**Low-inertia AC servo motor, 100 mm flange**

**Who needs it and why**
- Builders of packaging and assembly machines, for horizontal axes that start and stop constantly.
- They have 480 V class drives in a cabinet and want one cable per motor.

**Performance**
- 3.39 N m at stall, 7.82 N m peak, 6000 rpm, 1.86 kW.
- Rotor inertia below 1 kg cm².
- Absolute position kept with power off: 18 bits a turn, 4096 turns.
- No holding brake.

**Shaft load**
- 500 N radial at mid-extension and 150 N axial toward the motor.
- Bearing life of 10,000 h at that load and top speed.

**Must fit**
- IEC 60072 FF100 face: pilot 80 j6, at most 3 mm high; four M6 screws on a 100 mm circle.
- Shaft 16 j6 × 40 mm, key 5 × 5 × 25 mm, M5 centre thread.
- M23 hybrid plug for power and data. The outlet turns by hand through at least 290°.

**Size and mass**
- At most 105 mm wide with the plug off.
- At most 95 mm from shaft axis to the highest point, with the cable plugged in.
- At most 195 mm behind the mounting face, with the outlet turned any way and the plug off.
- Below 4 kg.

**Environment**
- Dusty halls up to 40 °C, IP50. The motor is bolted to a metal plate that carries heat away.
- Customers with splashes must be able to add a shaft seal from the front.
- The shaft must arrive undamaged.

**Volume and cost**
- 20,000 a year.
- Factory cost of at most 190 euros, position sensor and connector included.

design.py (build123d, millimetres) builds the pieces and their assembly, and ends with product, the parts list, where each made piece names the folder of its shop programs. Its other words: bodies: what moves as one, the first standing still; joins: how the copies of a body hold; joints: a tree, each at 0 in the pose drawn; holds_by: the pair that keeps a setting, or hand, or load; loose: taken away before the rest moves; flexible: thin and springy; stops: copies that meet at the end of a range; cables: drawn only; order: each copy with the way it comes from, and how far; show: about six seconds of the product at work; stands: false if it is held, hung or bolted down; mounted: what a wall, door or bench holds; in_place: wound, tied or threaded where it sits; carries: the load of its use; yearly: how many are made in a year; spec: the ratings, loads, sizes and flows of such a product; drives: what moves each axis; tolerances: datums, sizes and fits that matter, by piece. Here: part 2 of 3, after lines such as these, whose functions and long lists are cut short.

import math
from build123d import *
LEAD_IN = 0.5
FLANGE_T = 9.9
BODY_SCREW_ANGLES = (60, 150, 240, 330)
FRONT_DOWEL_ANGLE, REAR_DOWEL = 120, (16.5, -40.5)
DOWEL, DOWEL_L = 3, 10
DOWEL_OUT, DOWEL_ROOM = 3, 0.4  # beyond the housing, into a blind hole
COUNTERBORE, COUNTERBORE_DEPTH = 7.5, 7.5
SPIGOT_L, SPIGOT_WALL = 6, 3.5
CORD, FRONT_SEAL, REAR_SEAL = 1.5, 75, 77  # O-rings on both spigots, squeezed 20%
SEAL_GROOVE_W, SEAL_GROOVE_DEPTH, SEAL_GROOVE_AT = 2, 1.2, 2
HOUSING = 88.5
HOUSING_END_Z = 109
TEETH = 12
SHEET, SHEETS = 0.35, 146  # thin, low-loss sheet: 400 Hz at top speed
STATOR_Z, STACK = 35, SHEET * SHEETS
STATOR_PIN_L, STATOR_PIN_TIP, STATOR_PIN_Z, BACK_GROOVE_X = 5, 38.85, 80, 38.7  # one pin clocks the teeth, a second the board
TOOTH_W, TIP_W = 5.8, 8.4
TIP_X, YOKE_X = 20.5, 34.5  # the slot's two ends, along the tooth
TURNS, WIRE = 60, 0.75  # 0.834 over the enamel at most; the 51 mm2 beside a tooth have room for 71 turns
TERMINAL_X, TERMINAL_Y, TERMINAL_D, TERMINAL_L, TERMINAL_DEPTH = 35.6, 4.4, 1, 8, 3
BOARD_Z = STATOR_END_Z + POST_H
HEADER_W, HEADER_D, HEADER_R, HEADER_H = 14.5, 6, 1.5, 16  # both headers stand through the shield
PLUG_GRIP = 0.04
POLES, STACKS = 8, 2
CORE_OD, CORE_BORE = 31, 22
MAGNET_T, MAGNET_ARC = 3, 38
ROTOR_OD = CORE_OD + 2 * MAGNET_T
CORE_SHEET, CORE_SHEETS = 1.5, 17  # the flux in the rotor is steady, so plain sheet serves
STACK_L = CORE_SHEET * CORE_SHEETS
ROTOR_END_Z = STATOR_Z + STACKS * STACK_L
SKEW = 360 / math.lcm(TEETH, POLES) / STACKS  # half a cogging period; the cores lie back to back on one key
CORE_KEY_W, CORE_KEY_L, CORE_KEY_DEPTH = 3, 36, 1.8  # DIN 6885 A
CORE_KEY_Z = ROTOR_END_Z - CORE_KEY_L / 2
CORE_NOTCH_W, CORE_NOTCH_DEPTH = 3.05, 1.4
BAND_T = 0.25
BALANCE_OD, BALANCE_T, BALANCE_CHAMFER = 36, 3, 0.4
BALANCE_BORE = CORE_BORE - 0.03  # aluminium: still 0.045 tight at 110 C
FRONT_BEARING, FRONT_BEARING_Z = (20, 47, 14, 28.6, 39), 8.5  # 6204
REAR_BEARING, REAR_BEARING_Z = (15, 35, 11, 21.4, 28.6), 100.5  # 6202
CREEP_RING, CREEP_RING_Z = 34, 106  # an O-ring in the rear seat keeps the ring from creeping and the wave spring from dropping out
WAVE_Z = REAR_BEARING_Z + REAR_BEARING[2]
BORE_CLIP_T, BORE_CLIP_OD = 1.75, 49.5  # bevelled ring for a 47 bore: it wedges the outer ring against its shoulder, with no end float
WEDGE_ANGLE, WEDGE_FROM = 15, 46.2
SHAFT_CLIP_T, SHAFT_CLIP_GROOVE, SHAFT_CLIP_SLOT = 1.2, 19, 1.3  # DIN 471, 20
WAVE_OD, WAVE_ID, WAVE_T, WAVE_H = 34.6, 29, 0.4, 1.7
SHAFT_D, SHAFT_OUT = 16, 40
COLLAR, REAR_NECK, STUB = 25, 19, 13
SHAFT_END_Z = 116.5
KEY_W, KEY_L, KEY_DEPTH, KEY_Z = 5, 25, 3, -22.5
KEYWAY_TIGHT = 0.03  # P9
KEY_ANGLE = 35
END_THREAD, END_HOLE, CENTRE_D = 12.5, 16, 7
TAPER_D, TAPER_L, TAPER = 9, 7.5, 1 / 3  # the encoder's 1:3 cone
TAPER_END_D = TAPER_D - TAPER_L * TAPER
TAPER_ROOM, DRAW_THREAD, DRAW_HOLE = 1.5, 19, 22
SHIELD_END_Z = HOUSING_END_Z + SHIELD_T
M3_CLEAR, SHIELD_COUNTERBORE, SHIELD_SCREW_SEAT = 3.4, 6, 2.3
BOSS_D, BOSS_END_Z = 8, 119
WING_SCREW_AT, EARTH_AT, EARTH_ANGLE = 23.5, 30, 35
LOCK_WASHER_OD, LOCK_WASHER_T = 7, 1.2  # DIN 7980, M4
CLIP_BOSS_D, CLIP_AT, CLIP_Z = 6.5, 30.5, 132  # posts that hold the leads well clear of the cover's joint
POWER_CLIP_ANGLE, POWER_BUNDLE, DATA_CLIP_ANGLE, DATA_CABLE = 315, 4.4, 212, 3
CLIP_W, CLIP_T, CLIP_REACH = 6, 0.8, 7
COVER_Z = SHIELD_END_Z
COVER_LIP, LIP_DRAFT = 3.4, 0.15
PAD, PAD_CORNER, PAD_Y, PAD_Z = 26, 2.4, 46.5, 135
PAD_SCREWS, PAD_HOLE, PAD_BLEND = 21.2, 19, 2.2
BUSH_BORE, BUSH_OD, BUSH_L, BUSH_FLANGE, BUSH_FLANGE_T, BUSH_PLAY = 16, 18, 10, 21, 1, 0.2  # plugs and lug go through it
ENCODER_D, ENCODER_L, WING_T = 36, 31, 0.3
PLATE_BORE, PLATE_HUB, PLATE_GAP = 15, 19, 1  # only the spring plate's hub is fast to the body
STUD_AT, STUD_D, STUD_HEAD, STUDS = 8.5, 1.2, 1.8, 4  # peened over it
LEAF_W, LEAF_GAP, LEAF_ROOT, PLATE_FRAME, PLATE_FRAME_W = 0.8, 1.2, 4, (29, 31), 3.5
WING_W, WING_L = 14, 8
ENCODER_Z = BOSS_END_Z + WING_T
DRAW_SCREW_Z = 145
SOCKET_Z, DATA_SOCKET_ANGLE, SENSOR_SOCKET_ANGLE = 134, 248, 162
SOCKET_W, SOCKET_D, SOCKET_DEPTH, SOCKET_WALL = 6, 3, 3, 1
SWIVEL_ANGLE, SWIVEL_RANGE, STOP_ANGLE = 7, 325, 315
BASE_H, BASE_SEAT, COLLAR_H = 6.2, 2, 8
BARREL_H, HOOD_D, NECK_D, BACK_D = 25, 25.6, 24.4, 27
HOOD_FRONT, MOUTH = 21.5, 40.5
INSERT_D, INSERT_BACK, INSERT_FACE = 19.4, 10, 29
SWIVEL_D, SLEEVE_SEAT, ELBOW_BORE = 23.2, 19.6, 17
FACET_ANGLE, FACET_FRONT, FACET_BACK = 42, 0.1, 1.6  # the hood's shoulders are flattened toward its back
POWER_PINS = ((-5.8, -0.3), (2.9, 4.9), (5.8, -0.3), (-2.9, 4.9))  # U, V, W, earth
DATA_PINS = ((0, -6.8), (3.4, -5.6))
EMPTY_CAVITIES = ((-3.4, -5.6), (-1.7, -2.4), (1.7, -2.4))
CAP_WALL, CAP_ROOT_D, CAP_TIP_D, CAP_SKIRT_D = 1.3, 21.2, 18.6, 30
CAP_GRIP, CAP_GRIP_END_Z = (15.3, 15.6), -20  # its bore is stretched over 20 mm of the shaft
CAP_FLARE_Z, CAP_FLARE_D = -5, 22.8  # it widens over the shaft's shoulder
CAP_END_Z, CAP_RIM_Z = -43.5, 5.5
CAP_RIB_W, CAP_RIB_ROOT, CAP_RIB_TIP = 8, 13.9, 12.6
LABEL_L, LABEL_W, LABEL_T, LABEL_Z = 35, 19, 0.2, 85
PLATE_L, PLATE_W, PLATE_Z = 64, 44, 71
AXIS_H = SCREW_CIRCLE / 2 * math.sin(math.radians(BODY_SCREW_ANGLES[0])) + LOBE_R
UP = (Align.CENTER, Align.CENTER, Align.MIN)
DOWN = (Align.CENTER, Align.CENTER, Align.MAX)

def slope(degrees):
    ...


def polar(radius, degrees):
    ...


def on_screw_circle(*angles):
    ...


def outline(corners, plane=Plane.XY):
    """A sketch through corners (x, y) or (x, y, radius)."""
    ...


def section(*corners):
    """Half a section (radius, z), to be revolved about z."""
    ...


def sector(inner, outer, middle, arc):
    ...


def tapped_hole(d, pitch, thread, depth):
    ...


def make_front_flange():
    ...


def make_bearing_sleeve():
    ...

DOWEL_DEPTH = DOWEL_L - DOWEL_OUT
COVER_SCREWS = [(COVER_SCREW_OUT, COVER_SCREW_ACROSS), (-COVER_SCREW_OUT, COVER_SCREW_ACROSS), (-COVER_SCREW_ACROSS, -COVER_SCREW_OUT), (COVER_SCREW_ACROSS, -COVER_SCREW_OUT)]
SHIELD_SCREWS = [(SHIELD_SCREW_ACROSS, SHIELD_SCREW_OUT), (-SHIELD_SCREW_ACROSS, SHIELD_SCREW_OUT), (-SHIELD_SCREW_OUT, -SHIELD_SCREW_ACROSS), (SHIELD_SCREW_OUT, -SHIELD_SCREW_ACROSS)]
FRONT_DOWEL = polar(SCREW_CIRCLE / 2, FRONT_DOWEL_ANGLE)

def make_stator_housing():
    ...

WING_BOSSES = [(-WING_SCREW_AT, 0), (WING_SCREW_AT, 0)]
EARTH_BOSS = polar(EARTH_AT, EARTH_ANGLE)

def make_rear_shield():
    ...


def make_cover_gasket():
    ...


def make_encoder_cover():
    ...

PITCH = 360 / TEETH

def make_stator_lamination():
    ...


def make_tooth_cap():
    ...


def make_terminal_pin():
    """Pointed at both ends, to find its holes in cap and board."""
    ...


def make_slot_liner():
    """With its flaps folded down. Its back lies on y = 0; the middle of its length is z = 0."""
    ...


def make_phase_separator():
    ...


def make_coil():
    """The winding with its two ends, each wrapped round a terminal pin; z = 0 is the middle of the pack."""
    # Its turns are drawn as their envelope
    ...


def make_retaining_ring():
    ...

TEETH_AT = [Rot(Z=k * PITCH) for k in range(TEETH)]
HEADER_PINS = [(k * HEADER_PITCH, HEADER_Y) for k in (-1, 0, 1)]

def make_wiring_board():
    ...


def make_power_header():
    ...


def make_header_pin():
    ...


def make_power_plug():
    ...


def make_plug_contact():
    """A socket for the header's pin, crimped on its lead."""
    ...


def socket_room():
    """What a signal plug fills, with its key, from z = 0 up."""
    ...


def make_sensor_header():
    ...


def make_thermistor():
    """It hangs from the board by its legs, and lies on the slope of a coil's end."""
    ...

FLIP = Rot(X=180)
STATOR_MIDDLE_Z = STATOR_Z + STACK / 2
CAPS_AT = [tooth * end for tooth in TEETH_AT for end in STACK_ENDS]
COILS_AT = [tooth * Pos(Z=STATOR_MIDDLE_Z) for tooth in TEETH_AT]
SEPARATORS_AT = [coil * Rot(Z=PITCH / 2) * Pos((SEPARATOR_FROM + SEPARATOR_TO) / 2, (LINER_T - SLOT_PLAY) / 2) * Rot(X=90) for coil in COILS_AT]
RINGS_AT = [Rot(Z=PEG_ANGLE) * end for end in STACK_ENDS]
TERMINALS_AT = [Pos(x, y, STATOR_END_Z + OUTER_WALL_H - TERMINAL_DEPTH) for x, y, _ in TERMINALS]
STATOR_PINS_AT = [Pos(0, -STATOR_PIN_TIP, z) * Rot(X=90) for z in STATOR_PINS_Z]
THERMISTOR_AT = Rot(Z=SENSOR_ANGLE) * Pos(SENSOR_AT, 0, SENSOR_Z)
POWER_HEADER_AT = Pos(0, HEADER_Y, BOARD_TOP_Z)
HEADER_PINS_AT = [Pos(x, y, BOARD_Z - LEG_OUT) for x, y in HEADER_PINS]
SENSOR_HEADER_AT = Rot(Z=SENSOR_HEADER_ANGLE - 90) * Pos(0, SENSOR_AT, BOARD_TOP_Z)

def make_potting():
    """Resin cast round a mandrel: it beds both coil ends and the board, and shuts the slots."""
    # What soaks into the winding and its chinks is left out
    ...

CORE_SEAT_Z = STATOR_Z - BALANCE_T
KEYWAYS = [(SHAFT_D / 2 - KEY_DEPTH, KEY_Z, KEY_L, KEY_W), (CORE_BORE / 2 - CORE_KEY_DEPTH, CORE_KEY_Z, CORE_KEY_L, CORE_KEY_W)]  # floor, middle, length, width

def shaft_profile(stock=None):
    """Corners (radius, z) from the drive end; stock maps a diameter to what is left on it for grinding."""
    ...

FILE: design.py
def make_shaft():
    with BuildPart() as shaft:
        revolve(section((0, -SHAFT_OUT), *shaft_profile(), (0, SHAFT_END_Z)), Axis.Z)
        groove = SHAFT_CLIP_GROOVE / 2, FRONT_BEARING_Z - SHAFT_CLIP_SLOT
        revolve(section(groove, (COLLAR, groove[1]), (COLLAR, FRONT_BEARING_Z), (groove[0], FRONT_BEARING_Z)), Axis.Z, mode=Mode.SUBTRACT)
        for floor, z, length, width in KEYWAYS:
            with BuildSketch(Plane.YZ.offset(floor)):
                with Locations((0, z)):
                    SlotOverall(length, width - KEYWAY_TIGHT, rotation=90)
            extrude(amount=width, mode=Mode.SUBTRACT)
        with Locations(Location((0, 0, -SHAFT_OUT), (180, 0, 0))):
            add(tapped_hole(5, 0.8, END_THREAD, END_HOLE), mode=Mode.SUBTRACT)
            Cone(0, CENTRE_D / 2, CENTRE_D / 2 / slope(30), align=DOWN, mode=Mode.SUBTRACT)
        with Locations((0, 0, SHAFT_END_Z)):
            add(tapped_hole(4, 0.7, DRAW_THREAD, DRAW_HOLE), mode=Mode.SUBTRACT)
            Cone(TAPER_END_D / 2, TAPER_D / 2, TAPER_L, align=DOWN, mode=Mode.SUBTRACT)
            Cylinder(TAPER_END_D / 2, TAPER_L + TAPER_ROOM, align=DOWN, mode=Mode.SUBTRACT)
    return shaft.part


def core_notch():
    with BuildSketch() as notch:
        with Locations((CORE_BORE / 2 + CORE_NOTCH_DEPTH, 0)):
            RectangleRounded(CORE_NOTCH_W, CORE_NOTCH_W, 0.3, align=(Align.MAX, Align.CENTER))
    return notch.sketch


def make_rotor_lamination():
    with BuildPart() as lamination:
        with BuildSketch():
            Circle(CORE_OD / 2)
            with PolarLocations(CORE_OD / 2, POLES, 180 / POLES + SKEW / 2):  # ribs that space the magnets, half the skew off the notch
                RectangleRounded(1.6, 1.7, 0.3)
            Circle(CORE_BORE / 2, mode=Mode.SUBTRACT)
            add(core_notch(), mode=Mode.SUBTRACT)
        extrude(amount=CORE_SHEET)
    return lamination.part


def make_magnet():
    with BuildPart() as magnet:
        extrude(sector(CORE_OD / 2 + 0.02, ROTOR_OD / 2, 0, MAGNET_ARC), STACK_L - 0.1)
        chamfer(magnet.edges().filter_by(Axis.Z).sort_by(Axis.X)[-2:], 0.6)
    return magnet.part


def make_magnet_band():
    with BuildPart() as band:
        Cylinder(ROTOR_OD / 2 + BAND_T, STACKS * STACK_L, align=UP)
        Cylinder(ROTOR_OD / 2, STACKS * STACK_L, align=UP, mode=Mode.SUBTRACT)
    return band.part


def make_balance_ring():
    with BuildPart() as ring:
        Cylinder(BALANCE_OD / 2, BALANCE_T, align=UP)
        Cylinder(BALANCE_BORE / 2, BALANCE_T, align=UP, mode=Mode.SUBTRACT)
        chamfer(ring.faces().sort_by(Axis.Z)[0].edges(), BALANCE_CHAMFER)
    return ring.part


def cap_form(wall):
    """The cap's outside, or with wall its inside."""
    root, flare, end = CAP_ROOT_D / 2 - wall, CAP_FLARE_D / 2 - wall, CAP_END_Z + wall
    tube = [(CAP_GRIP[0] / 2, end, 3 - wall), (CAP_GRIP[1] / 2, CAP_GRIP_END_Z)] if wall else [(CAP_TIP_D / 2, end, 3.5)]
    skirt = [(CAP_SKIRT_D / 2 - 2, CAP_RIM_Z)] if wall else [(CAP_SKIRT_D / 2 - 0.02, CAP_RIM_Z - CAP_WALL), (CAP_SKIRT_D / 2, CAP_RIM_Z)]
    rib = [(CAP_RIB_TIP - 3, -0.3, end + 1), (CAP_RIB_TIP, 0, end + 3.5), (CAP_RIB_ROOT, 0.7, CAP_RIM_Z)]  # channel for the key: top, spread, z
    with BuildPart() as form:
        revolve(section((0, end), *tube, (root, CAP_FLARE_Z, 20), (flare, 0), (flare + 0.6, CAP_RIM_Z - 2.3 + wall, 1.5 + wall), *skirt, (0, CAP_RIM_Z)), Axis.Z)
        sides = [(top - wall, CAP_RIB_W / 2 + spread - wall, z) for top, spread, z in rib]
        loft([outline([(0, -half), (top, -half, 3.3 - wall), (top, half, 3.3 - wall), (0, half)], Plane.XY.offset(z)) for top, half, z in sides], ruled=True)
    return form.part


def make_shaft_cap():
    with BuildPart() as cap:
        add(cap_form(0))
        add(cap_form(CAP_WALL), mode=Mode.SUBTRACT)
    return cap.part


def make_warning_label():
    with BuildPart() as label:
        with BuildSketch():
            RectangleRounded(LABEL_L, LABEL_W, 3)
        extrude(amount=LABEL_T)
    return label.part


def make_rating_plate():
    with BuildPart() as plate:
        with BuildSketch():
            RectangleRounded(PLATE_L, PLATE_W, 3)
        extrude(amount=LABEL_T)
    return plate.part


# ======================================================================== standard parts
def make_screw(d, length, low=False):
    """ISO 4762, or with a low head DIN 7984."""
    head, key, high = {3: 5.5, 4: 7}[d], {3: 2.5, 4: 3}[d] - 0.5 * low, {3: 2, 4: 2.8}[d] if low else d
    with BuildPart() as screw:
        revolve(section((0, -length), (0.38 * d, -length), (d / 2, 0.12 * d - length), (d / 2, 0), (head / 2, 0), (head / 2, high - 0.1 * d), (head / 2 - 0.09 * d, high), (0, high)), Axis.Z)
        with BuildSketch(Plane.XY.offset(high)):
            RegularPolygon(key / 2, 6, major_radius=False)
        extrude(amount=-0.55 * high, mode=Mode.SUBTRACT)
    return screw.part


def make_dowel(length):
    with BuildPart() as dowel:
        Cylinder(DOWEL / 2, length, align=UP)
        chamfer(dowel.edges().filter_by(GeomType.CIRCLE), 0.3)
    return dowel.part


def make_inner_ring(bore, outside, width, rim, land):
    with BuildPart() as ring:
        Cylinder(rim / 2, width, align=UP)
        Cylinder(bore / 2, width, align=UP, mode=Mode.SUBTRACT)
        chamfer(ring.edges().filter_by(GeomType.CIRCLE).sort_by(SortBy.RADIUS)[:2], 0.5)
        with Locations((0, 0, width / 2)):  # raceway
            Torus(rim / 2 + 0.12 * width, 0.22 * width, mode=Mode.SUBTRACT)
    return ring.part


def make_outer_ring(bore, outside, width, rim, land):
    """With balls and seals."""
    inner = rim / 2 + 0.05
    with BuildPart() as ring:
        revolve(section((inner, 0.3), (land / 2, 0.3), (land / 2, 0), (outside / 2, 0, 0.6), (outside / 2, width, 0.6), (land / 2, width), (land / 2, width - 0.3), (inner, width - 0.3)), Axis.Z)
        with Locations((0, 0, width / 2)):
            Torus(rim / 2 + 0.12 * width, 0.22 * width - 0.02)
        with Locations((0, 0, 0.1), (0, 0, width - 0.1)):  # the grooves in the seals
            for radius in (inner + 1.2, land / 2 - 1.1):
                Torus(radius, 0.5, mode=Mode.SUBTRACT)
    return ring.part


def make_o_ring(bore, cord):
    with BuildPart() as ring:
        Torus((bore + cord) / 2, cord / 2)
    return ring.part


def make_bore_circlip():
    outer, back, lug, hole, gap = BORE_CLIP_OD / 2, 4.4, 6.4, 2.5, 7.3
    reach, across = outer - lug + hole, gap / 2 + hole
    turn = math.asin(across / reach)
    with BuildPart() as ring:
        with BuildSketch() as flat:
            Circle(outer + back)
            with Locations((0, -0.2 * back)):
                Circle(outer - 0.8 * back, mode=Mode.SUBTRACT)
            with Locations(Rot(Z=math.degrees(turn))):
                with Locations((-gap / 4, -outer)):
                    Rectangle(2 * hole + gap / 2, 2 * lug)
            mirror(about=Plane.YZ)
            Circle(outer, mode=Mode.INTERSECT)
            Rectangle(gap, 2 * outer, align=(Align.CENTER, Align.MAX), mode=Mode.SUBTRACT)
            fillet(flat.vertices(), 0.2 * back)
            with Locations(*[(side * across, -reach * math.cos(turn)) for side in (-1, 1)]):
                Circle(hole / 2, mode=Mode.SUBTRACT)
        extrude(amount=BORE_CLIP_T)
        revolve(section((WEDGE_FROM / 2, 0), (outer + 1, 0), (outer + 1, (outer + 1 - WEDGE_FROM / 2) * slope(WEDGE_ANGLE))), Axis.Z, mode=Mode.SUBTRACT)
    return ring.part


def make_shaft_circlip():
    inner, back, lug, hole, gap = SHAFT_CLIP_GROOVE / 2, 2.6, 4, 2, 3.6
    across = (gap + lug) / 2
    with BuildPart() as ring:
        with BuildSketch() as flat:
            with Locations((0, 0.2 * back)):
                Circle(inner + 0.8 * back)
            with Locations((-across, -0.6 * inner), (across, -0.6 * inner)):
                Rectangle(lug, inner + lug, align=(Align.CENTER, Align.MAX))
            Circle(inner + lug, mode=Mode.INTERSECT)
            Circle(inner, mode=Mode.SUBTRACT)
            Rectangle(gap, inner + 2 * lug, align=(Align.CENTER, Align.MAX), mode=Mode.SUBTRACT)
            fillet(flat.vertices(), 0.15 * back)
            down = math.sqrt((inner + lug - hole) ** 2 - across**2)
            with Locations((-across, -down), (across, -down)):
                Circle(hole / 2, mode=Mode.SUBTRACT)
        extrude(amount=SHAFT_CLIP_T)
    return ring.part


def make_wave_spring():
    wave = (WAVE_H - WAVE_T) / 2
    rims = [Edge.make_spline([(*polar(d / 2, a), wave + wave * math.cos(math.radians(3 * a))) for a in range(0, 360, 10)], periodic=True) for d in (WAVE_ID, WAVE_OD)]
    with BuildPart() as spring:
        extrude(Face.make_surface_from_curves(*rims), amount=WAVE_T, dir=(0, 0, 1))
    return spring.part


def make_key(width, length):
    with BuildPart() as key:
        with BuildSketch():
            SlotOverall(length, width)
        extrude(amount=width)
        chamfer(key.faces().sort_by(Axis.Z)[0].edges() + key.faces().sort_by(Axis.Z)[-1].edges(), 0.3)
    return key.part


def make_lead_bush():
    """Lines the cored hole in the cover's pad, and is shut in by the connector; z = 0 is its flange's underside."""
    bore, shank, end = BUSH_BORE / 2, BUSH_OD / 2, BUSH_FLANGE_T - BUSH_L
    with BuildPart() as bush:
        revolve(section((bore, BUSH_FLANGE_T, 0.5), (BUSH_FLANGE / 2, BUSH_FLANGE_T), (BUSH_FLANGE / 2, 0), (shank, 0), (shank, end, 0.3), (bore, end, 0.5)), Axis.Z)
    return bush.part


def make_clip(bundle):
    """A P-clip, closed round leads that run along y; its eye lies on z = 0, about the z axis."""
    r = bundle / 2 + CLIP_T
    with BuildPart() as clip:
        with BuildSketch():
            Circle(CLIP_W / 2)
            Rectangle(CLIP_REACH, CLIP_W, align=(Align.MAX, Align.CENTER))
            Circle(M3_CLEAR / 2, mode=Mode.SUBTRACT)
        extrude(amount=2 * CLIP_T)
        with Locations(Location((-CLIP_REACH, 0, r), (90, 0, 0))):
            Cylinder(r, CLIP_W)
            Cylinder(bundle / 2, CLIP_W, mode=Mode.SUBTRACT)
    return clip.part


def make_lock_washer():
    with BuildPart() as washer:
        Cylinder(LOCK_WASHER_OD / 2, LOCK_WASHER_T, align=UP)
        Cylinder(LOCK_WASHER_OD / 2 - LOCK_WASHER_T, LOCK_WASHER_T, align=UP, mode=Mode.SUBTRACT)
        with Locations(Location((LOCK_WASHER_OD / 2, 0, LOCK_WASHER_T / 2), (30, 0, 0))):  # the slanting split
            Box(LOCK_WASHER_OD / 2, 0.25, 4 * LOCK_WASHER_T, mode=Mode.SUBTRACT)
    return washer.part


LUG_T, LUG_END, LUG_TUBE = 1.6, 14, 4.2


def make_earth_lug():
    with BuildPart() as lug:
        with BuildSketch():
            Circle(4)
            with Locations((2, 0)):
                Rectangle(4.2, 8)
            Circle(2.15, mode=Mode.SUBTRACT)
        extrude(amount=LUG_T)
        with BuildSketch(Plane.YZ.offset(4)):
            with Locations((0, LUG_T / 2)):
                RectangleRounded(8, LUG_T, 0.3)
        with BuildSketch(Plane.YZ.offset(7)):
            with Locations((0, LUG_TUBE / 2)):
                RectangleRounded(LUG_TUBE, LUG_TUBE, LUG_TUBE / 2 - 0.02)
        loft()
        with BuildSketch(Plane.YZ.offset(7)):
            with Locations((0, LUG_TUBE / 2)):
                Circle(LUG_TUBE / 2)
                Circle(1.3, mode=Mode.SUBTRACT)
        extrude(amount=LUG_END - 7)
    return lug.part


# ======================================================================== encoder (z = 0 is its front face)
DISC_Z, SENSOR_BOARD_Z, COUNTER_Z = 11, 14, 22
ENCODER_BASE, ENCODER_SHAFT_D = 9, 10


def make_encoder_body():
    bore, r = ENCODER_SHAFT_D / 2 + 0.03, ENCODER_D / 2
    with BuildPart() as body:
        revolve(section((bore, 0), (PLATE_HUB / 2, 0), (PLATE_HUB / 2, PLATE_GAP), (r, PLATE_GAP), (r, ENCODER_BASE), (r - 1, ENCODER_BASE), (r - 1, SENSOR_BOARD_Z),
                        (r - 2.5, SENSOR_BOARD_Z), (r - 2.5, ENCODER_BASE), (bore, ENCODER_BASE)), Axis.Z)
        with PolarLocations(STUD_AT, STUDS):
            Cylinder(STUD_D / 2, WING_T, align=DOWN)
            with Locations((0, 0, -WING_T)):
                Cylinder(STUD_HEAD / 2, 0.5, align=DOWN)
    return body.part


def make_spring_plate():
    """Hub, frame and wings, joined by two crossed sets of leaves: stiff against torque, 3 N/mm along the shaft and about 100 across it."""
    wide, high = PLATE_FRAME
    inner_leaf, outer_leaf = high / 2 - PLATE_FRAME_W - LEAF_GAP, wide / 2 + LEAF_GAP
    with BuildPart() as plate:
        with BuildSketch():
            RectangleRounded(2 * (outer_leaf + LEAF_W), high, 2)
            Rectangle(wide - 2 * PLATE_FRAME_W, 2 * (inner_leaf - LEAF_W), mode=Mode.SUBTRACT)
            with GridLocations(0, 2 * inner_leaf + LEAF_GAP, 1, 2):
                SlotOverall(wide - 2 * PLATE_FRAME_W, LEAF_GAP, mode=Mode.SUBTRACT)
            with GridLocations(2 * outer_leaf - LEAF_GAP, 0, 2, 1):
                SlotOverall(high - 2 * PLATE_FRAME_W + 2, LEAF_GAP, rotation=90, mode=Mode.SUBTRACT)
            Circle(PLATE_HUB / 2)
            Rectangle(LEAF_ROOT, 2 * inner_leaf)
            Circle(PLATE_BORE / 2, mode=Mode.SUBTRACT)
            with PolarLocations(STUD_AT, STUDS):
                Circle(STUD_D / 2, mode=Mode.SUBTRACT)
            with GridLocations(outer_leaf + WING_SCREW_AT, 0, 2, 1):
                Rectangle(WING_SCREW_AT - outer_leaf, LEAF_ROOT)
            with Locations(*WING_BOSSES):
                RectangleRounded(WING_L, WING_W, 2)
            for angle in (0, 180):  # slots for aligning it to the winding
                with BuildLine(mode=Mode.PRIVATE) as arc:
                    CenterArc((0, 0), WING_SCREW_AT, angle - 8, 16)
                SlotArc(arc.edge(), 3.2, mode=Mode.SUBTRACT)
        extrude(amount=WING_T)
    return plate.part


def make_encoder_shaft():
    mouth, end = SHAFT_END_Z - ENCODER_Z, DRAW_SCREW_Z - ENCODER_Z
    r, cone, tight = ENCODER_SHAFT_D / 2, TAPER_L - 0.5, TAPER_D + 0.02
    with BuildPart() as shaft:
        revolve(section((2.15, mouth - cone), ((tight - cone * TAPER) / 2, mouth - cone), ((tight + 1.5 * TAPER) / 2, mouth + 1.5), (r + 2, mouth + 1.5), (r + 2, -0.2), (r, -0.2),
                        (r, ENCODER_BASE + 0.2), (r + 2, ENCODER_BASE + 0.2), (r + 2, DISC_Z), (14.5, DISC_Z), (14.5, DISC_Z + 1), (4, DISC_Z + 1), (4, end), (2.15, end)), Axis.Z)  # cone, journal, code disc
    return shaft.part


def make_encoder_board():
    """Sensor board and turn counter."""
    with BuildPart() as board:
        for z in (0, COUNTER_Z - SENSOR_BOARD_Z):
            with BuildSketch(Plane.XY.offset(z)):
                Circle(ENCODER_D / 2 - 1.1)
                Circle(5, mode=Mode.SUBTRACT)
            extrude(amount=1.2)
        with PolarLocations(14, 3, 30):
            Cylinder(1.5, COUNTER_Z - SENSOR_BOARD_Z, align=UP)
        with Locations((0, -11, 0)):
            Box(6, 5, 1.2, align=DOWN)
        with Locations((0, 0, 1.2)):
            with PolarLocations(10.5, 3, 90):
                Box(6, 6, 1.4, align=UP)
        with Locations((0, 0, COUNTER_Z - SENSOR_BOARD_Z + 1.2)):
            with PolarLocations(10.8, 3, 90):
                Cylinder(5, 2, align=UP)
                Cylinder(1.8, 4, align=UP)
    return board.part


SOCKETS = [Plane((*polar((ENCODER_D + SOCKET_D) / 2 + SOCKET_WALL, angle), SOCKET_Z - ENCODER_Z), x_dir=(0, 0, 1), z_dir=(*polar(1, angle - 90), 0)).location for angle in (DATA_SOCKET_ANGLE, SENSOR_SOCKET_ANGLE)]


def make_encoder_cap():
    r = ENCODER_D / 2
    with BuildPart() as cap:
        revolve(section((r - 1, ENCODER_BASE), (r, ENCODER_BASE), (r, ENCODER_L, 1.5), (4.5, ENCODER_L), (4.5, ENCODER_L - 1), (r - 1, ENCODER_L - 1, 0.5)), Axis.Z)
        with Locations(*SOCKETS):  # the plugs go in along its side
            with Locations((0, 0.4, -SOCKET_WALL)):
                Box(SOCKET_W + 2 * SOCKET_WALL, SOCKET_D + 2 * SOCKET_WALL + 0.8, SOCKET_DEPTH + SOCKET_WALL, align=UP)
            add(socket_room(), mode=Mode.SUBTRACT)
    return cap.part


SIGNAL_PLUG_L = 5.5


def make_signal_plug():
    with BuildPart() as plug:
        Box(SOCKET_W + PLUG_GRIP, SOCKET_D + PLUG_GRIP, SIGNAL_PLUG_L, align=UP)
        with Locations((0, SOCKET_D / 2 + 0.2)):  # key
            Box(1.5, 0.5, SIGNAL_PLUG_L, align=UP)
    return plug.part


# ======================================================================== connector (z is the swivel; the mouth points to -y)
BARREL_PLANE = Plane((0, 0, BARREL_H), x_dir=(1, 0, 0), z_dir=(0, -1, 0))
STOP_ARC = (360 - SWIVEL_RANGE) / 2


def make_connector_base():
    with BuildPart() as base:
        with BuildSketch():
            RectangleRounded(PAD, PAD, PAD_CORNER)
        extrude(amount=BASE_H)
        revolve(section((13.6, BASE_H), (19, BASE_H), (19, 1.2), (16.8, 1.2)), Axis.Z, mode=Mode.SUBTRACT)
        revolve(section((0, BASE_H), (12.9, BASE_H), (12.7, COLLAR_H), (0, COLLAR_H)), Axis.Z)
        with GridLocations(PAD_SCREWS, PAD_SCREWS, 2, 2):
            Cylinder(1.7, BASE_H, align=UP, mode=Mode.SUBTRACT)
            with Locations((0, 0, BASE_SEAT)):
                Cylinder(2.9, COLLAR_H, align=UP, mode=Mode.SUBTRACT)
        revolve(section((0, 0), (10.7, 0), (10.7, 0.8), (SLEEVE_SEAT / 2 + 0.05, 0.8), (SLEEVE_SEAT / 2 + 0.05, 2), (SWIVEL_D / 2, 2), (SWIVEL_D / 2, COLLAR_H), (0, COLLAR_H)), Axis.Z, mode=Mode.SUBTRACT)
        revolve(section((11.1, 0), (12.6, 0), (12.6, 0.95), (11.1, 0.95)), Axis.Z, mode=Mode.SUBTRACT)  # O-ring groove
        with Locations((PAD / 2, 0, BASE_H - 0.4)):  # a slot in the collar's side
            Box(1.4, 7, 1.2, mode=Mode.SUBTRACT)
        extrude(Plane.XY.offset(2) * sector(SLEEVE_SEAT / 2 + 0.2, SWIVEL_D / 2 + 0.3, STOP_ANGLE, STOP_ARC), 1.2)
    return base.part


def make_friction_sleeve():
    """A wavy spring strip between the base and the elbow's spigot."""
    middle, wave = (SWIVEL_D + SLEEVE_SEAT) / 4, (SWIVEL_D - SLEEVE_SEAT) / 4 - 0.1
    with BuildPart() as sleeve:
        with BuildSketch():
            for shift, mode in ((0.2, Mode.ADD), (-0.2, Mode.SUBTRACT)):
                with BuildLine():
                    Spline(*[polar(middle + shift + wave * math.cos(math.radians(6 * a)), a) for a in range(0, 360, 10)], periodic=True)
                make_face(mode=mode)
        extrude(amount=1.8)
    return sleeve.part


def hood_form():
    with BuildPart() as form:
        with BuildSketch(BARREL_PLANE.offset(HOOD_FRONT)):
            Circle(HOOD_D / 2)
        extrude(amount=-HOOD_FRONT - BACK_D)
        with BuildSketch():
            Circle(BACK_D / 2)
            Rectangle(BACK_D, 2 * HOOD_FRONT, align=(Align.CENTER, Align.MAX))
        extrude(amount=2 * BARREL_H, mode=Mode.INTERSECT)
        facet = [(HOOD_D / 2 - FACET_FRONT, HOOD_FRONT), (HOOD_D, HOOD_FRONT), (HOOD_D, -BACK_D / 2), (HOOD_D / 2 - FACET_BACK, -BACK_D / 2)]
        for side in (-1, 1):
            with BuildPart(mode=Mode.PRIVATE) as cutter:
                extrude(section(*facet), HOOD_D / 2, both=True)
            add(BARREL_PLANE * (Rot(Z=90 + side * FACET_ANGLE) * cutter.part), mode=Mode.SUBTRACT)
    return form.part


def elbow_form():
    top = BARREL_H + HOOD_D / 2
    with BuildPart() as elbow:
        add(hood_form())
        seat, spigot = SLEEVE_SEAT / 2, SWIVEL_D / 2 - 0.05
        revolve(section((0, 0.05), (10.5, 0.05), (10.5, 0.75), (seat, 0.75), (seat, 5.3), (spigot, 5.3), (spigot, 5.8), (spigot - 0.9, 5.8), (spigot - 0.9, 7.4), (spigot, 7.4),
                        (spigot, COLLAR_H + 0.05), (NECK_D / 2, COLLAR_H + 0.05), (NECK_D / 2, BARREL_H), (0, BARREL_H)), Axis.Z)  # rolled bead, sleeve seat, O-ring groove, neck
        with BuildSketch(Plane.XY.offset(BARREL_H - 9)):  # the back, which closes the hood
            Circle(BACK_D / 2 - 0.05)
            with Locations((0, 5.5)):
                Rectangle(BACK_D, BACK_D, align=(Align.CENTER, Align.MIN), mode=Mode.INTERSECT)
        extrude(amount=9)
        with BuildSketch(Plane.YZ):  # flats for the fingers
            with Locations((-8, BARREL_H - 5)):
                RectangleRounded(6.5, 10, 1)
        extrude(amount=HOOD_D / 2 - 0.3, both=True)
        extrude(Plane.XY.offset(2.05) * sector(seat - 0.3, spigot - 0.1, 90, STOP_ARC), 1.15)  # stop lug
        Cylinder(ELBOW_BORE / 2, BARREL_H, align=UP, mode=Mode.SUBTRACT)
        with Locations(BARREL_PLANE.offset(-6)):
            Cylinder(INSERT_D / 2, 2 * HOOD_FRONT, align=UP, mode=Mode.SUBTRACT)
        with Locations((0, 9.6, top)):
            Cylinder(2.7, 2, align=DOWN, mode=Mode.SUBTRACT)
    return elbow.part


def below_seam():
    """All that lies on the foot's side of the curved seam between the elbow's two shells."""
    back, front = BACK_D / 2 + 1, -NECK_D / 2 - 0.3
    with BuildPart() as side:
        seam = [(back, 0), (back, BARREL_H + 9), (6, BARREL_H + 2, 20), (-2, BARREL_H - 8, 15), (front, BARREL_H - HOOD_D / 2 - 0.4), (front, 0)]
        extrude(outline(seam, Plane.YZ), BACK_D, both=True)
    return side.part


def make_elbow_foot():
    with BuildPart() as foot:
        add(elbow_form())
        add(below_seam(), mode=Mode.INTERSECT)
    return foot.part


def make_elbow_hood():
    with BuildPart() as hood:
        add(elbow_form())
        add(below_seam(), mode=Mode.SUBTRACT)
    return hood.part


def make_connector_screw():
    """The head of the screw that closes the elbow."""
    with BuildPart() as screw:
        Cylinder(2.3, 1.6, align=UP)
        with BuildSketch(Plane.XY.offset(1.6)):
            RegularPolygon(1.2, 6)
        extrude(amount=-1.1, mode=Mode.SUBTRACT)
    return screw.part


def make_connector_barrel():
    thread = [c for k in range(7) for c in ((10.95, 27 + k), (11.5, 27.4 + k), (11.5, 27.6 + k))]
    with BuildPart() as barrel:
        revolve(section((INSERT_D / 2, HOOD_FRONT), (HOOD_D / 2, HOOD_FRONT), (HOOD_D / 2, 23.5), (11.6, 24.8), (11.6, 25.6), (10.8, 25.6), (10.8, 26.8), *thread,
                        (10.5, 34.4), (10.5, MOUTH - 0.3), (10.2, MOUTH), (INSERT_D / 2, MOUTH)), Axis.Z)
        with Locations((0, 0, 26.8)):
            with PolarLocations(11.6, 4, 45):  # quick-lock flats
                Box(2, 12, 8, align=UP, mode=Mode.SUBTRACT)
    return barrel.part


def make_connector_insert():
    with BuildPart() as insert:
        revolve(section((0, INSERT_BACK), (INSERT_D / 2, INSERT_BACK), (INSERT_D / 2, MOUTH - 0.2), (INSERT_D / 2 - 0.8, MOUTH - 0.2), (INSERT_D / 2 - 1, INSERT_FACE), (0, INSERT_FACE)), Axis.Z)
        with Locations((0, INSERT_D / 2 - 1.2, INSERT_FACE)):  # polarising key
            Box(2, 1.4, MOUTH - INSERT_FACE - 1.5, align=UP)
        with Locations(*[(x, y, INSERT_FACE) for x, y in DATA_PINS + EMPTY_CAVITIES]):
            Cylinder(1.45, 4.5, align=UP)
        with Locations(*POWER_PINS):
            Cylinder(1, MOUTH, align=UP, mode=Mode.SUBTRACT)
        with Locations(*DATA_PINS, *EMPTY_CAVITIES):
            Cylinder(0.6, MOUTH, align=UP, mode=Mode.SUBTRACT)
    return insert.part


def make_pin(d):
    length = MOUTH - 1.3 - INSERT_BACK
    with BuildPart() as pin:
        Cylinder(d / 2, length, align=UP)
        fillet(pin.edges().sort_by(Axis.Z)[-1], 0.4 * d)
    return pin.part


# ======================================================================== places
MOTOR = Location(Plane((0, 0, AXIS_H), x_dir=(-1, 0, 0), z_dir=(0, 1, 0)))
ROTOR = MOTOR * Rot(Z=KEY_ANGLE)
BASE = Pos(0, PAD_Z, AXIS_H + PAD_Y)
ELBOW = BASE * Rot(Z=SWIVEL_ANGLE)
BARREL = ELBOW * Location(BARREL_PLANE)
ENCODER = MOTOR * Pos(Z=ENCODER_Z)
TOOTH = [MOTOR * tooth for tooth in TEETH_AT]
CORE_FRAMES = [ROTOR * Pos(Z=STATOR_Z), ROTOR * Pos(Z=ROTOR_END_Z) * FLIP]
LUG = MOTOR * Pos(*EARTH_BOSS, BOSS_END_Z) * Rot(Z=EARTH_ANGLE - 90)
CLIPS = [MOTOR * Rot(Z=angle) * Pos(CLIP_AT, 0, CLIP_Z) for angle in (POWER_CLIP_ANGLE, DATA_CLIP_ANGLE)]
POWER_PLUG = MOTOR * POWER_HEADER_AT * Pos(Z=HEADER_H)
SIGNAL_PLUGS = [*(ENCODER * socket for socket in SOCKETS), MOTOR * SENSOR_HEADER_AT * Pos(Z=HEADER_H)]
SEAL_Z = SEAL_GROOVE_AT + SEAL_GROOVE_W / 2

if __name__ == "__main__":
    lamination, tooth_cap, liner, coil, ring = make_stator_lamination(), make_tooth_cap(), make_slot_liner(), make_coil(), make_retaining_ring()
    separator, rotor_lamination, magnet, balance_ring = make_phase_separator(), make_rotor_lamination(), make_magnet(), make_balance_ring()
    body_screw, cover_screw, base_screw, wing_screw = make_screw(4, 12), make_screw(4, 16, low=True), make_screw(3, 8), make_screw(3, 6)
    shield_screw, clip_screw, terminal_pin, stator_pin = make_screw(3, 10, low=True), make_screw(3, 8), make_terminal_pin(), make_dowel(STATOR_PIN_L)
    dowel, label, power_pin, data_pin, signal_plug = make_dowel(DOWEL_L), make_warning_label(), make_pin(2), make_pin(1.2), make_signal_plug()
    header_pin, plug_contact = make_header_pin(), make_plug_contact()
    assembly = Compound(children=[
        MOTOR * make_front_flange(),  # Front flange-1
        MOTOR * make_bearing_sleeve(),  # Bearing sleeve-1
        MOTOR * Pos(Z=FLANGE_T) * make_stator_housing(),  # Stator housing-1
        MOTOR * Pos(Z=HOUSING_END_Z) * make_rear_shield(),  # Rear shield-1

        MOTOR * Pos(Z=SHIELD_END_Z) * make_cover_gasket(),  # Cover gasket-1
        MOTOR * Pos(Z=COVER_Z) * make_encoder_cover(),  # Encoder cover-1
        MOTOR * Pos(Z=FLANGE_T + SEAL_Z) * make_o_ring(FRONT_SEAL, CORD),  # Front O-ring-1
        MOTOR * Pos(Z=HOUSING_END_Z - SEAL_Z) * make_o_ring(REAR_SEAL, CORD),  # Rear O-ring-1
        MOTOR * Pos(Z=CREEP_RING_Z) * make_o_ring(CREEP_RING, CORD),  # Seat O-ring-1
        *[MOTOR * Pos(x, y, z) * dowel for (x, y), z in ((FRONT_DOWEL, FLANGE_T - DOWEL_OUT), (REAR_DOWEL, HOUSING_END_Z - DOWEL_DEPTH))],  # Dowel
        *[MOTOR * Pos(x, y, COUNTERBORE_DEPTH) * FLIP * body_screw for x, y in on_screw_circle(*BODY_SCREW_ANGLES)],  # Body screw
        *[MOTOR * Pos(x, y, COVER_Z + COVER_LIP) * cover_screw for x, y in COVER_SCREWS],  # Cover screw
        *[MOTOR * Pos(x, y, HOUSING_END_Z + SHIELD_SCREW_SEAT) * shield_screw for x, y in SHIELD_SCREWS],  # Shield screw
        *[tooth * Pos(Z=STATOR_Z + i * SHEET) * lamination for tooth in TOOTH for i in range(SHEETS)],  # Stator lamination
        *[MOTOR * place * tooth_cap for place in CAPS_AT],  # Tooth cap
        *[MOTOR * place * terminal_pin for place in TERMINALS_AT],  # Terminal pin
        *[tooth * Pos(Z=STATOR_MIDDLE_Z) * Rot(X=turn) * Pos(TIP_X, TOOTH_W / 2) * liner for tooth in TOOTH for turn in (0, 180)],  # Slot liner
        *[MOTOR * place * coil for place in COILS_AT],  # Coil
        *[MOTOR * place * separator for place in SEPARATORS_AT],  # Phase separator
        *[MOTOR * place * ring for place in RINGS_AT],  # Retaining ring
        *[MOTOR * place * stator_pin for place in STATOR_PINS_AT],  # Stator pin
        MOTOR * THERMISTOR_AT * make_thermistor(),  # Thermistor-1
        MOTOR * Pos(Z=BOARD_Z) * make_wiring_board(),  # Wiring board-1
        MOTOR * POWER_HEADER_AT * make_power_header(),  # Power header-1
        *[MOTOR * place * header_pin for place in HEADER_PINS_AT],  # Header pin
        MOTOR * SENSOR_HEADER_AT * make_sensor_header(),  # Sensor header-1
        MOTOR * make_potting(),  # Potting-1
        POWER_PLUG * make_power_plug(),  # Power plug-1
        *[POWER_PLUG * Pos(x) * plug_contact for x, _ in HEADER_PINS],  # Plug contact
        ROTOR * make_shaft(),  # Shaft-1
        ROTOR * Pos(SHAFT_D / 2 - KEY_DEPTH, 0, KEY_Z) * Rot(Y=90) * make_key(KEY_W, KEY_L),  # Key-1
        ROTOR * Pos(CORE_BORE / 2 - CORE_KEY_DEPTH, 0, CORE_KEY_Z) * Rot(Y=90) * make_key(CORE_KEY_W, CORE_KEY_L),  # Core key-1
        *[core * Pos(Z=i * CORE_SHEET) * rotor_lamination for core in CORE_FRAMES for i in range(CORE_SHEETS)],  # Rotor lamination
        *[core * Pos(Z=0.05) * Rot(Z=SKEW / 2 + p * 360 / POLES) * magnet for core in CORE_FRAMES for p in range(POLES)],  # Magnet
        ROTOR * Pos(Z=STATOR_Z) * make_magnet_band(),  # Magnet band-1
        *[ROTOR * Pos(Z=z) * balance_ring for z in (CORE_SEAT_Z, ROTOR_END_Z)],  # Balance ring
        ROTOR * make_shaft_cap(),  # Shaft cap-1
        MOTOR * Pos(Z=FRONT_BEARING_Z) * make_outer_ring(*FRONT_BEARING),  # Front bearing outer ring-1
        ROTOR * Pos(Z=FRONT_BEARING_Z) * make_inner_ring(*FRONT_BEARING),  # Front bearing inner ring-1
        MOTOR * Pos(Z=REAR_BEARING_Z) * make_outer_ring(*REAR_BEARING),  # Rear bearing outer ring-1
        ROTOR * Pos(Z=REAR_BEARING_Z) * make_inner_ring(*REAR_BEARING),  # Rear bearing inner ring-1
        MOTOR * Pos(Z=FRONT_BEARING_Z - BORE_CLIP_T) * Rot(Z=-10) * make_bore_circlip(),  # Bore circlip-1
        ROTOR * Pos(Z=FRONT_BEARING_Z - SHAFT_CLIP_T) * Rot(Z=90) * make_shaft_circlip(),  # Shaft circlip-1
        MOTOR * Pos(Z=WAVE_Z) * make_wave_spring(),  # Wave spring-1
        ENCODER * make_encoder_body(),  # Encoder body-1
        MOTOR * Pos(Z=BOSS_END_Z) * make_spring_plate(),  # Encoder spring plate-1
        ENCODER * make_encoder_shaft(),  # Encoder shaft-1
        ENCODER * Pos(Z=SENSOR_BOARD_Z) * make_encoder_board(),  # Encoder board-1
        ENCODER * make_encoder_cap(),  # Encoder cap-1
        ROTOR * Pos(Z=DRAW_SCREW_Z) * make_screw(4, 45),  # Draw screw-1
        *[MOTOR * Pos(x, y, ENCODER_Z) * wing_screw for x, y in WING_BOSSES],  # Wing screw
        *[place * signal_plug for place in SIGNAL_PLUGS],  # Signal plug
        BASE * Pos(Z=-BUSH_FLANGE_T - BUSH_PLAY) * make_lead_bush(),  # Lead bush-1
        LUG * make_earth_lug(),  # Earth lug-1
        LUG * Pos(Z=LUG_T) * make_lock_washer(),  # Earth washer-1
        LUG * Pos(Z=LUG_T + LOCK_WASHER_T) * make_screw(4, 10),  # Earth screw-1
        CLIPS[0] * make_clip(POWER_BUNDLE),  # Power clip-1
        CLIPS[1] * make_clip(DATA_CABLE),  # Data clip-1
        *[clip * Pos(Z=2 * CLIP_T) * clip_screw for clip in CLIPS],  # Clip screw
        BASE * make_connector_base(),  # Connector base-1
        BASE * Pos(Z=0.4) * make_o_ring(22.5, 1.2),  # Base O-ring-1
        BASE * Pos(Z=3.35) * make_friction_sleeve(),  # Friction sleeve-1
        ELBOW * make_elbow_foot(),  # Elbow foot-1
        ELBOW * make_elbow_hood(),  # Elbow hood-1
        ELBOW * Pos(Z=6.6) * make_o_ring(21.2, 1.2),  # Swivel O-ring-1
        ELBOW * Pos(0, 9.6, BARREL_H + HOOD_D / 2 - 2) * make_connector_screw(),  # Elbow screw-1
        BARREL * make_connector_barrel(),  # Connector barrel-1
        BARREL * make_connector_insert(),  # Connector insert-1
        *[BARREL * Pos(x, y, INSERT_BACK) * power_pin for x, y in POWER_PINS],  # Power pin
        *[BARREL * Pos(x, y, INSERT_BACK) * data_pin for x, y in DATA_PINS],  # Data pin
        *[BASE * place * Pos(Z=BASE_SEAT) * base_screw for place in GridLocations(PAD_SCREWS, PAD_SCREWS, 2, 2)],  # Base screw
        *[MOTOR * Rot(Z=turn) * Pos(HOUSING / 2, 0, LABEL_Z) * Rot(Y=90) * label for turn in (0, 180)],  # Warning label
        MOTOR * Rot(Z=-90) * Pos(HOUSING / 2, 0, PLATE_Z) * Rot(Y=90) * make_rating_plate(),  # Rating plate-1
    ])


# ======================================================================== product
def spot(place, *point):
    return [round(v, 2) for v in (place * Pos(*point)).position]


def heading(place, *way):
    return [round(v, 4) for v in ((place * Pos(*way)).position - place.position).normalized()]


def via(body, place, point, way):
    return [body, spot(place, *point), heading(place, *way)]


def copies(name, count, first=1):
    return [f"{name}-{k}" for k in range(first, first + count)]


def put(names, way, travel):
    return {"put": [names] if isinstance(names, str) else names, "from": way, "travel": travel}


def band(d, size, *stations):
    """The limits of a diameter as it is drawn, at each station along its piece."""
    return [{"at": [-d / 2, 0, z], "size": size} for z in stations]


def round_encoder(stations, way, out=0.0, up=0.0):
    """A lead's way through stations (angle, radius, z, heading's turn inward), counter-clockwise (1) or clockwise (-1); it lies out and up from them."""
    return [via("frame", MOTOR, (*polar(radius + out, angle), z + up), (*polar(1, angle + way * (90 + turn)), 0)) for angle, radius, z, turn in stations]


def to_pin(pin, across):
    """A lead's way up the bush and the swivel, at the place across it, to the back of its pin."""
    bend = max(COLLAR_H, BARREL_H + pin[1] - INSERT_BACK - across[1])
    return [via("frame", BASE, (*across, -BUSH_L), (0, 0, 1)), via("elbow", ELBOW, (*across, bend), (0, 0, 1)), via("elbow", BARREL, (*pin, INSERT_BACK), (0, 0, 1))]


FRONT, REAR, ABOVE = [0, -1, 0], [0, 1, 0], [0, 0, 1]
PACKS = [copies("Stator lamination", SHEETS, k * SHEETS + 1) for k in range(TEETH)]
CORES = [copies("Rotor lamination", CORE_SHEETS, s * CORE_SHEETS + 1) for s in range(STACKS)]
MAGNETS = [copies("Magnet", POLES, s * POLES + 1) for s in range(STACKS)]
ENCODER_PARTS = ["Encoder body-1", "Encoder spring plate-1", "Encoder shaft-1", "Encoder board-1", "Encoder cap-1"]
ELBOW_PARTS = ["Elbow foot-1", "Elbow hood-1", "Swivel O-ring-1", "Elbow screw-1", "Connector barrel-1", "Connector insert-1", *copies("Power pin", 4), *copies("Data pin", 2)]
ENCODER_UNIT = "optical absolute multi-turn motor encoder 36, 18 bit x 4096 turns, two-wire, 7 to 12 V, 115 C, taper shaft 1:3, spring plate for 0.4 axial and 0.1 radial"
HEADER_PARTS, PLUG_PARTS = ["Power header-1", *copies("Header pin", 3)], ["Power plug-1", *copies("Plug contact", 3)]
HEADER_UNIT = "tall keyed latching board header, 3 ways, 5 pitch, 600 V 10 A, 20 A peak, 150 C"
PLUG_UNIT = "keyed latching crimp plug, 3 ways, 5 pitch, 600 V 10 A, 20 A peak, 150 C"
EARTH_SCREW = "socket screw M4x10 with captive spring lock washer DIN 7980"
CONNECTOR_UNIT = "M23 hybrid receptacle, angled, swivel 325 degrees with friction brake, 630 V 30 A"
# The power leads go half round one side of the encoder and the data cable half round the other, each in a wave: 70 to 80 of free lead let the cover lift off and move aside, past the underside.
POWER_LOOP = [(POWER_CLIP_ANGLE, CLIP_AT - CLIP_REACH, CLIP_Z + CLIP_T + POWER_BUNDLE / 2, 0), (360, 32, 142, 0), (406, 30.5, 130.5, 5)]
DATA_LOOP = [(DATA_CLIP_ANGLE, CLIP_AT - CLIP_REACH, CLIP_Z + CLIP_T + DATA_CABLE / 2, 0), (175, 33, 141, -5), (135, 31.5, 130, 8)]
EARTH_LOOP = [(-24, 31, 126, 0), (10, 24, 132, 0), (50, 24, 138, 0)]
LAY = 1.2  # each phase lead, from the middle of the three
SWIVEL_FROM = STOP_ANGLE - 360 - 90 + STOP_ARC - SWIVEL_ANGLE
SWIVEL_TO = SWIVEL_FROM + SWIVEL_RANGE
SPIGOT_LANDS = (SEAL_GROOVE_AT / 2, SPIGOT_L - 2 * LEAD_IN)  # on both sides of the O-ring


def tooth_steps(k):
    steps = [put(name, REAR, 1) for name in PACKS[k]]
    steps += [put(f"Tooth cap-{2 * k + 1}", FRONT, 10), put(f"Tooth cap-{2 * k + 2}", REAR, 10), put(copies("Terminal pin", 2, 2 * k + 1), REAR, 10)]
    steps += [put(f"Slot liner-{2 * k + n}", heading(TOOTH[k], 0, side, 0), 15) for n, side in ((1, 1), (2, -1))]
    return steps + [{"put": [f"Coil-{k + 1}"], "in_place": "wound"}, put(f"Phase separator-{k + 1}", heading(TOOTH[k], 0, 1, 0), 10)]


def into_ring(k):
    """A tooth comes from outside and closes on its neighbour's tongue; the last one slides in along the axis."""
    if k == TEETH - 1:
        return put(f"@tooth {k + 1}", REAR, 85)
    moves = ((2, 90 - PITCH / 2), (25, 0))
    return {"put": [f"@tooth {k + 1}"], "path": [[round(length * v, 2) for v in heading(TOOTH[k], *polar(1, angle), 0)] for length, angle in moves]}


def tooth_joins(k):
    pack, coil = PACKS[k], f"Coil-{k + 1}"
    joins = [[a, b, "glue"] for a, b in zip(pack, pack[1:])]  # bonding varnish
    joins += [[pack[0], "Potting-1", "glue"], [pack[-1], "Potting-1", "glue"]]
    joins += [[f"Phase separator-{k + 1}", f"Slot liner-{2 * k + 1}", "glue"], [coil, "Potting-1", "glue"]]  # the separator is self-adhesive
    for n in (2 * k + 1, 2 * k + 2):
        pin = f"Terminal pin-{n}"
        joins += [[f"Tooth cap-{n}", "Potting-1", "glue"], [f"Slot liner-{n}", coil, "glue"]]  # the resin soaks the winding
        joins += [[pin, f"Tooth cap-{2 * k + 2}", "press"], [pin, coil, "solder"], [pin, "Wiring board-1", "solder"]]
    return joins


product = {
    "name": "Low-inertia AC servo motor, 100 mm frame, 3.39 N m, 6000 rpm",
    "yearly": 20000,
    "pieces": {
        "Front flange": {"folder": "front_flange", "material": "aluminium A356", "finish": "aluminium"},  # only its machined faces are bright, its edges are painted black
        "Bearing sleeve": {"folder": "bearing_sleeve", "material": "structural steel S355", "finish": "blackened steel"},
        "Stator housing": {"folder": "stator_housing", "material": "aluminium 6063-T6", "finish": "#1c1a19 paint"},
        "Rear shield": {"folder": "rear_shield", "material": "aluminium A380", "finish": "#1c1a19 paint"},
        "Encoder cover": {"folder": "encoder_cover", "material": "aluminium A380", "finish": "#1c1a19 paint"},
        "Cover gasket": {"folder": "cover_gasket", "material": "rubber FKM", "finish": "black rubber"},
        "Stator lamination": {"folder": "stator_lamination", "material": "electrical steel M270-35A", "finish": "steel"},
        "Tooth cap": {"folder": "tooth_cap", "material": "PPS-GF40", "finish": "#c9b78e plastic"},
        # Liners and separators are class H aramid paper
        "Slot liner": {"folder": "slot_liner", "material": "card", "finish": "#f0ead6 plastic"},
        "Phase separator": {"folder": "phase_separator", "material": "card", "finish": "#f0ead6 plastic"},
        "Retaining ring": {"folder": "retaining_ring", "material": "PPS-GF40", "finish": "#c9b78e plastic"},
        "Wiring board": {"folder": "wiring_board", "material": "FR4", "finish": "green"},
        "Shaft": {"folder": "shaft", "material": "alloy steel 42CrMo4", "finish": "bright steel"},
        "Rotor lamination": {"folder": "rotor_lamination", "material": "steel DC01", "finish": "steel"},
        "Balance ring": {"folder": "balance_ring", "material": "aluminium 6061-T6", "finish": "aluminium"},
        "Shaft cap": {"folder": "shaft_cap", "material": "TPE", "finish": "#ffe600 plastic"},
        "Warning label": {"folder": "warning_label", "material": "PET", "finish": "white plastic"},
        "Rating plate": {"folder": "rating_plate", "material": "PET", "finish": "light grey plastic"},
        "Coil": {"bought": f"enamelled copper wire {WIRE} mm, grade 2, class 200, {TURNS} turns", "material": "copper", "finish": "copper", "grams": 35},
        "Terminal pin": {"bought": f"tinned copper-alloy terminal pin {TERMINAL_D} x {TERMINAL_L}, pointed, with a barbed foot", "material": "phosphor bronze", "finish": "tin", "grams": 0.05},
        "Potting": {"bought": "mineral-filled epoxy potting resin, class H, 1 W/m K, poured under vacuum", "material": "epoxy resin", "finish": "#3a2f2a plastic", "grams": 98},
        "Magnet": {"bought": "NdFeB arc magnet N38UH, R18.5 x R15.5 x 25.4, 38 degrees", "material": "sintered NdFeB", "finish": "nickel", "grams": 6.4},
        "Magnet band": {"bought": "glass-fibre banding tape with epoxy, 0.25", "material": "glass fibre and epoxy", "finish": "#d9cf9a plastic", "grams": 2.8},
        "Thermistor": {"bought": "winding thermistor PT1000, 7 x 3.6 x 1.5, in a double sleeve, reinforced insulation for 600 V", "material": "ceramic", "finish": "blue plastic", "grams": 0.3},
        "Power header": {"bought": HEADER_UNIT, "material": "PA46", "finish": "white plastic", "grams": 1.8},
        "Header pin": {"bought": HEADER_UNIT, "material": "brass", "finish": "tin", "grams": 0.17},
        "Sensor header": {"bought": "tall keyed latching board header, 2 ways, 2 pitch, 50 V 1 A, 150 C", "material": "PA46", "finish": "white plastic", "grams": 1},
        "Power plug": {"bought": PLUG_UNIT, "material": "PA46", "finish": "white plastic", "grams": 1},
        "Plug contact": {"bought": PLUG_UNIT, "material": "phosphor bronze", "finish": "tin", "grams": 0.35},
        "Signal plug": {"bought": "keyed latching crimp plug, 2 ways, 2 pitch, 50 V 1 A, 150 C", "material": "PA46", "finish": "white plastic", "grams": 0.2},
        "Lead bush": {"bought": "flanged insulating bush 16 x 18 x 10, flange 21 x 1, 150 C", "material": "PA46", "finish": "black plastic", "grams": 0.7},
        "Power clip": {"bought": "heat-stabilised P-clip 4.4 mm, 6 wide, M3, 150 C", "material": "PA46", "finish": "white plastic", "grams": 0.2},
        "Data clip": {"bought": "heat-stabilised P-clip 3 mm, 6 wide, M3, 150 C", "material": "PA46", "finish": "white plastic", "grams": 0.2},
        "Earth lug": {"bought": "bare ring terminal 2.5 mm2, M4", "material": "copper, tinned", "finish": "tin", "grams": 1.2},
        "Front bearing outer ring": {"bought": "BEARING 6204", "finish": "blackened steel"},
        "Front bearing inner ring": {"bought": "BEARING 6204"},
        "Rear bearing outer ring": {"bought": "BEARING 6202"},
        "Rear bearing inner ring": {"bought": "BEARING 6202"},
        "Bore circlip": {"bought": "bevelled bore circlip 47 x 1.75, 15 degrees, takes up 0.25 of end play", "material": "spring steel", "finish": "blackened spring steel", "grams": 6.5, "flexible": True},
        "Shaft circlip": {"bought": "shaft circlip DIN 471 20 x 1.2, groove 19 x 1.3", "material": "spring steel", "finish": "blackened spring steel", "grams": 1.3, "flexible": True},
        "Wave spring": {"bought": "wave spring washer for bearing 6202, 34.6 x 29 x 0.4, 60 N", "material": "spring steel", "finish": "bright steel", "grams": 0.9, "flexible": True},
        "Key": {"bought": "parallel key DIN6885 A 5 x 5 x 25, steel C45", "material": "steel C45", "finish": "bright steel", "grams": 4.7},
        "Core key": {"bought": "parallel key DIN6885 A 3 x 3 x 36, steel C45", "material": "steel C45", "finish": "bright steel", "grams": 2.5},
        "Seat O-ring": {"bought": f"ORING {CREEP_RING}x{CORD}", "material": "rubber FKM"},
        "Front O-ring": {"bought": f"ORING {FRONT_SEAL:g}x{CORD}", "material": "rubber FKM"},
        "Rear O-ring": {"bought": f"ORING {REAR_SEAL:g}x{CORD}", "material": "rubber FKM"},
        "Dowel": {"bought": f"ISO2338 {DOWEL}x{DOWEL_L}"},
        "Stator pin": {"bought": f"ISO2338 {DOWEL}x{STATOR_PIN_L}"},  # wetted with retaining compound, which seals its hole
        # Every screw but the earth screw has a patch of thread locker.
        "Body screw": {"bought": "ISO4762 M4x12", "finish": "blackened steel"},
        "Cover screw": {"bought": "DIN7984 M4x16 low head socket screw", "material": "steel", "finish": "blackened steel", "grams": 2.1,
                        "threads": [{"male": True, "d": 4, "pitch": 0.7, "from": [0, 0, 0], "to": [0, 0, -16]}]},
        "Shield screw": {"bought": "DIN7984 M3x10 low head socket screw", "material": "steel", "finish": "blackened steel", "grams": 0.7,
                         "threads": [{"male": True, "d": 3, "pitch": 0.5, "from": [0, 0, 0], "to": [0, 0, -10]}]},
        "Base screw": {"bought": "ISO4762 M3x8", "finish": "blackened steel"},
        "Wing screw": {"bought": "ISO4762 M3x6"},
        "Draw screw": {"bought": "ISO4762 M4x45"},
        "Clip screw": {"bought": "ISO4762 M3x8"},
        "Earth screw": {"bought": EARTH_SCREW, "material": "steel", "finish": "zinc steel", "grams": 1.9,
                        "threads": [{"male": True, "d": 4, "pitch": 0.7, "from": [0, 0, 0], "to": [0, 0, -10]}]},
        "Earth washer": {"bought": EARTH_SCREW, "material": "spring steel", "finish": "zinc steel", "grams": 0.2},
        "Encoder body": {"bought": ENCODER_UNIT, "material": "aluminium", "finish": "aluminium", "grams": 44},
        "Encoder spring plate": {"bought": ENCODER_UNIT, "material": "stainless spring steel 301", "finish": "bright steel", "grams": 1.7},
        "Encoder shaft": {"bought": ENCODER_UNIT, "material": "stainless steel", "finish": "bright steel", "grams": 17},
        "Encoder board": {"bought": ENCODER_UNIT, "material": "FR4", "finish": "green plastic", "grams": 10},
        "Encoder cap": {"bought": ENCODER_UNIT, "material": "zinc", "finish": "dark grey paint", "grams": 22},
        "Connector base": {"bought": CONNECTOR_UNIT, "material": "zinc", "finish": "#1c1a19 paint", "grams": 9},
        "Base O-ring": {"bought": CONNECTOR_UNIT, "material": "rubber FKM", "finish": "black rubber", "grams": 0.2},
        "Friction sleeve": {"bought": CONNECTOR_UNIT, "material": "spring steel", "finish": "bright steel", "grams": 0.4, "flexible": True},
        "Elbow foot": {"bought": CONNECTOR_UNIT, "material": "zinc", "finish": "#1c1a19 paint", "grams": 33},
        "Elbow hood": {"bought": CONNECTOR_UNIT, "material": "zinc", "finish": "#1c1a19 paint", "grams": 37},
        "Swivel O-ring": {"bought": CONNECTOR_UNIT, "material": "rubber FKM", "finish": "black rubber", "grams": 0.2},
        "Elbow screw": {"bought": CONNECTOR_UNIT, "material": "steel", "finish": "blackened steel", "grams": 0.17},
        "Connector barrel": {"bought": CONNECTOR_UNIT, "material": "zinc", "finish": "nickel", "grams": 12},
        "Connector insert": {"bought": CONNECTOR_UNIT, "material": "PA6", "finish": "#a3200f plastic", "grams": 7},
        "Power pin": {"bought": CONNECTOR_UNIT, "material": "brass", "finish": "gold", "grams": 0.8},
        "Data pin": {"bought": CONNECTOR_UNIT, "material": "brass", "finish": "gold", "grams": 0.3},
    },
    "bodies": {
        "frame": ["Front flange-1"],
        "rotor": ["Shaft-1", "Key-1", "Core key-1", *CORES[0], *CORES[1], *MAGNETS[0], *MAGNETS[1], "Magnet band-1", *copies("Balance ring", 2),
                  "Front bearing inner ring-1", "Rear bearing inner ring-1", "Shaft circlip-1", "Encoder shaft-1", "Draw screw-1"],
        "cap": ["Shaft cap-1"],
        "elbow": ELBOW_PARTS,
    },
    "joins": [
        *[join for k in range(TEETH) for join in tooth_joins(k)],
        [PACKS[0][0], "Stator housing-1", "press"],
        *[[a, b, "glue"] for core in CORES for a, b in zip(core, core[1:])],
        *[[name, "Shaft-1", "press"] for name in (*CORES[0], *CORES[1], *copies("Balance ring", 2), "Front bearing inner ring-1", "Rear bearing inner ring-1", "Key-1", "Core key-1")],
        ["Balance ring-1", CORES[0][0], "glue"], ["Balance ring-2", CORES[1][0], "glue"],
        *[[name, core[len(core) // 2], "glue"] for core, stack in zip(CORES, MAGNETS) for name in stack],  # bonded to every sheet of the core
        *[[name, "Magnet band-1", "glue"] for stack in MAGNETS for name in stack],
        ["Bearing sleeve-1", "Front flange-1", "press"], ["Front bearing outer ring-1", "Bearing sleeve-1", "press"],
        *[[name, "Potting-1", "glue"] for name in ("Stator housing-1", "Wiring board-1", "Thermistor-1", *copies("Retaining ring", 2))],
        ["Encoder shaft-1", "Shaft-1", "press"],  # a cone that its screw draws in and that comes out again
        ["Encoder cap-1", "Encoder body-1", "press"], ["Encoder board-1", "Encoder body-1", "glue"],  # the encoder comes joined as sold
        *[[name, "Wiring board-1", "solder"] for name in (*HEADER_PARTS[1:], "Sensor header-1", "Thermistor-1")],
        *[[name, housing, "press"] for housing, *names in (HEADER_PARTS, PLUG_PARTS) for name in names],
        *[[contact, pin, "press"] for contact, pin in zip(PLUG_PARTS[1:], HEADER_PARTS[1:])],  # held by the plug's latch and their own springs
        *[[name, "Encoder cap-1", "press"] for name in copies("Signal plug", 2)], ["Signal plug-3", "Sensor header-1", "press"],  # held by their latches
        *[[name, "Stator housing-1", "press"] for name in (*copies("Dowel", 2), *copies("Stator pin", 2))],
        *[[name, "Stator housing-1", "glue"] for name in (*copies("Warning label", 2), "Rating plate-1")],
    ],
    "joints": [
        {"name": "shaft", "type": "hinge", "on": "frame", "moves": "rotor", "at": spot(MOTOR, 0, 0, FRONT_BEARING_Z), "axis": FRONT},
        {"name": "swivel", "type": "hinge", "on": "frame", "moves": "elbow", "at": spot(BASE, 0, 0, 0), "axis": ABOVE, "range": [SWIVEL_FROM, SWIVEL_TO], "holds_by": ["Friction sleeve-1", "Elbow foot-1"]},
        {"name": "cap", "type": "slide", "on": "rotor", "moves": "cap", "at": spot(MOTOR, 0, 0, 0), "axis": FRONT, "range": [0, 60], "loose": True},
    ],
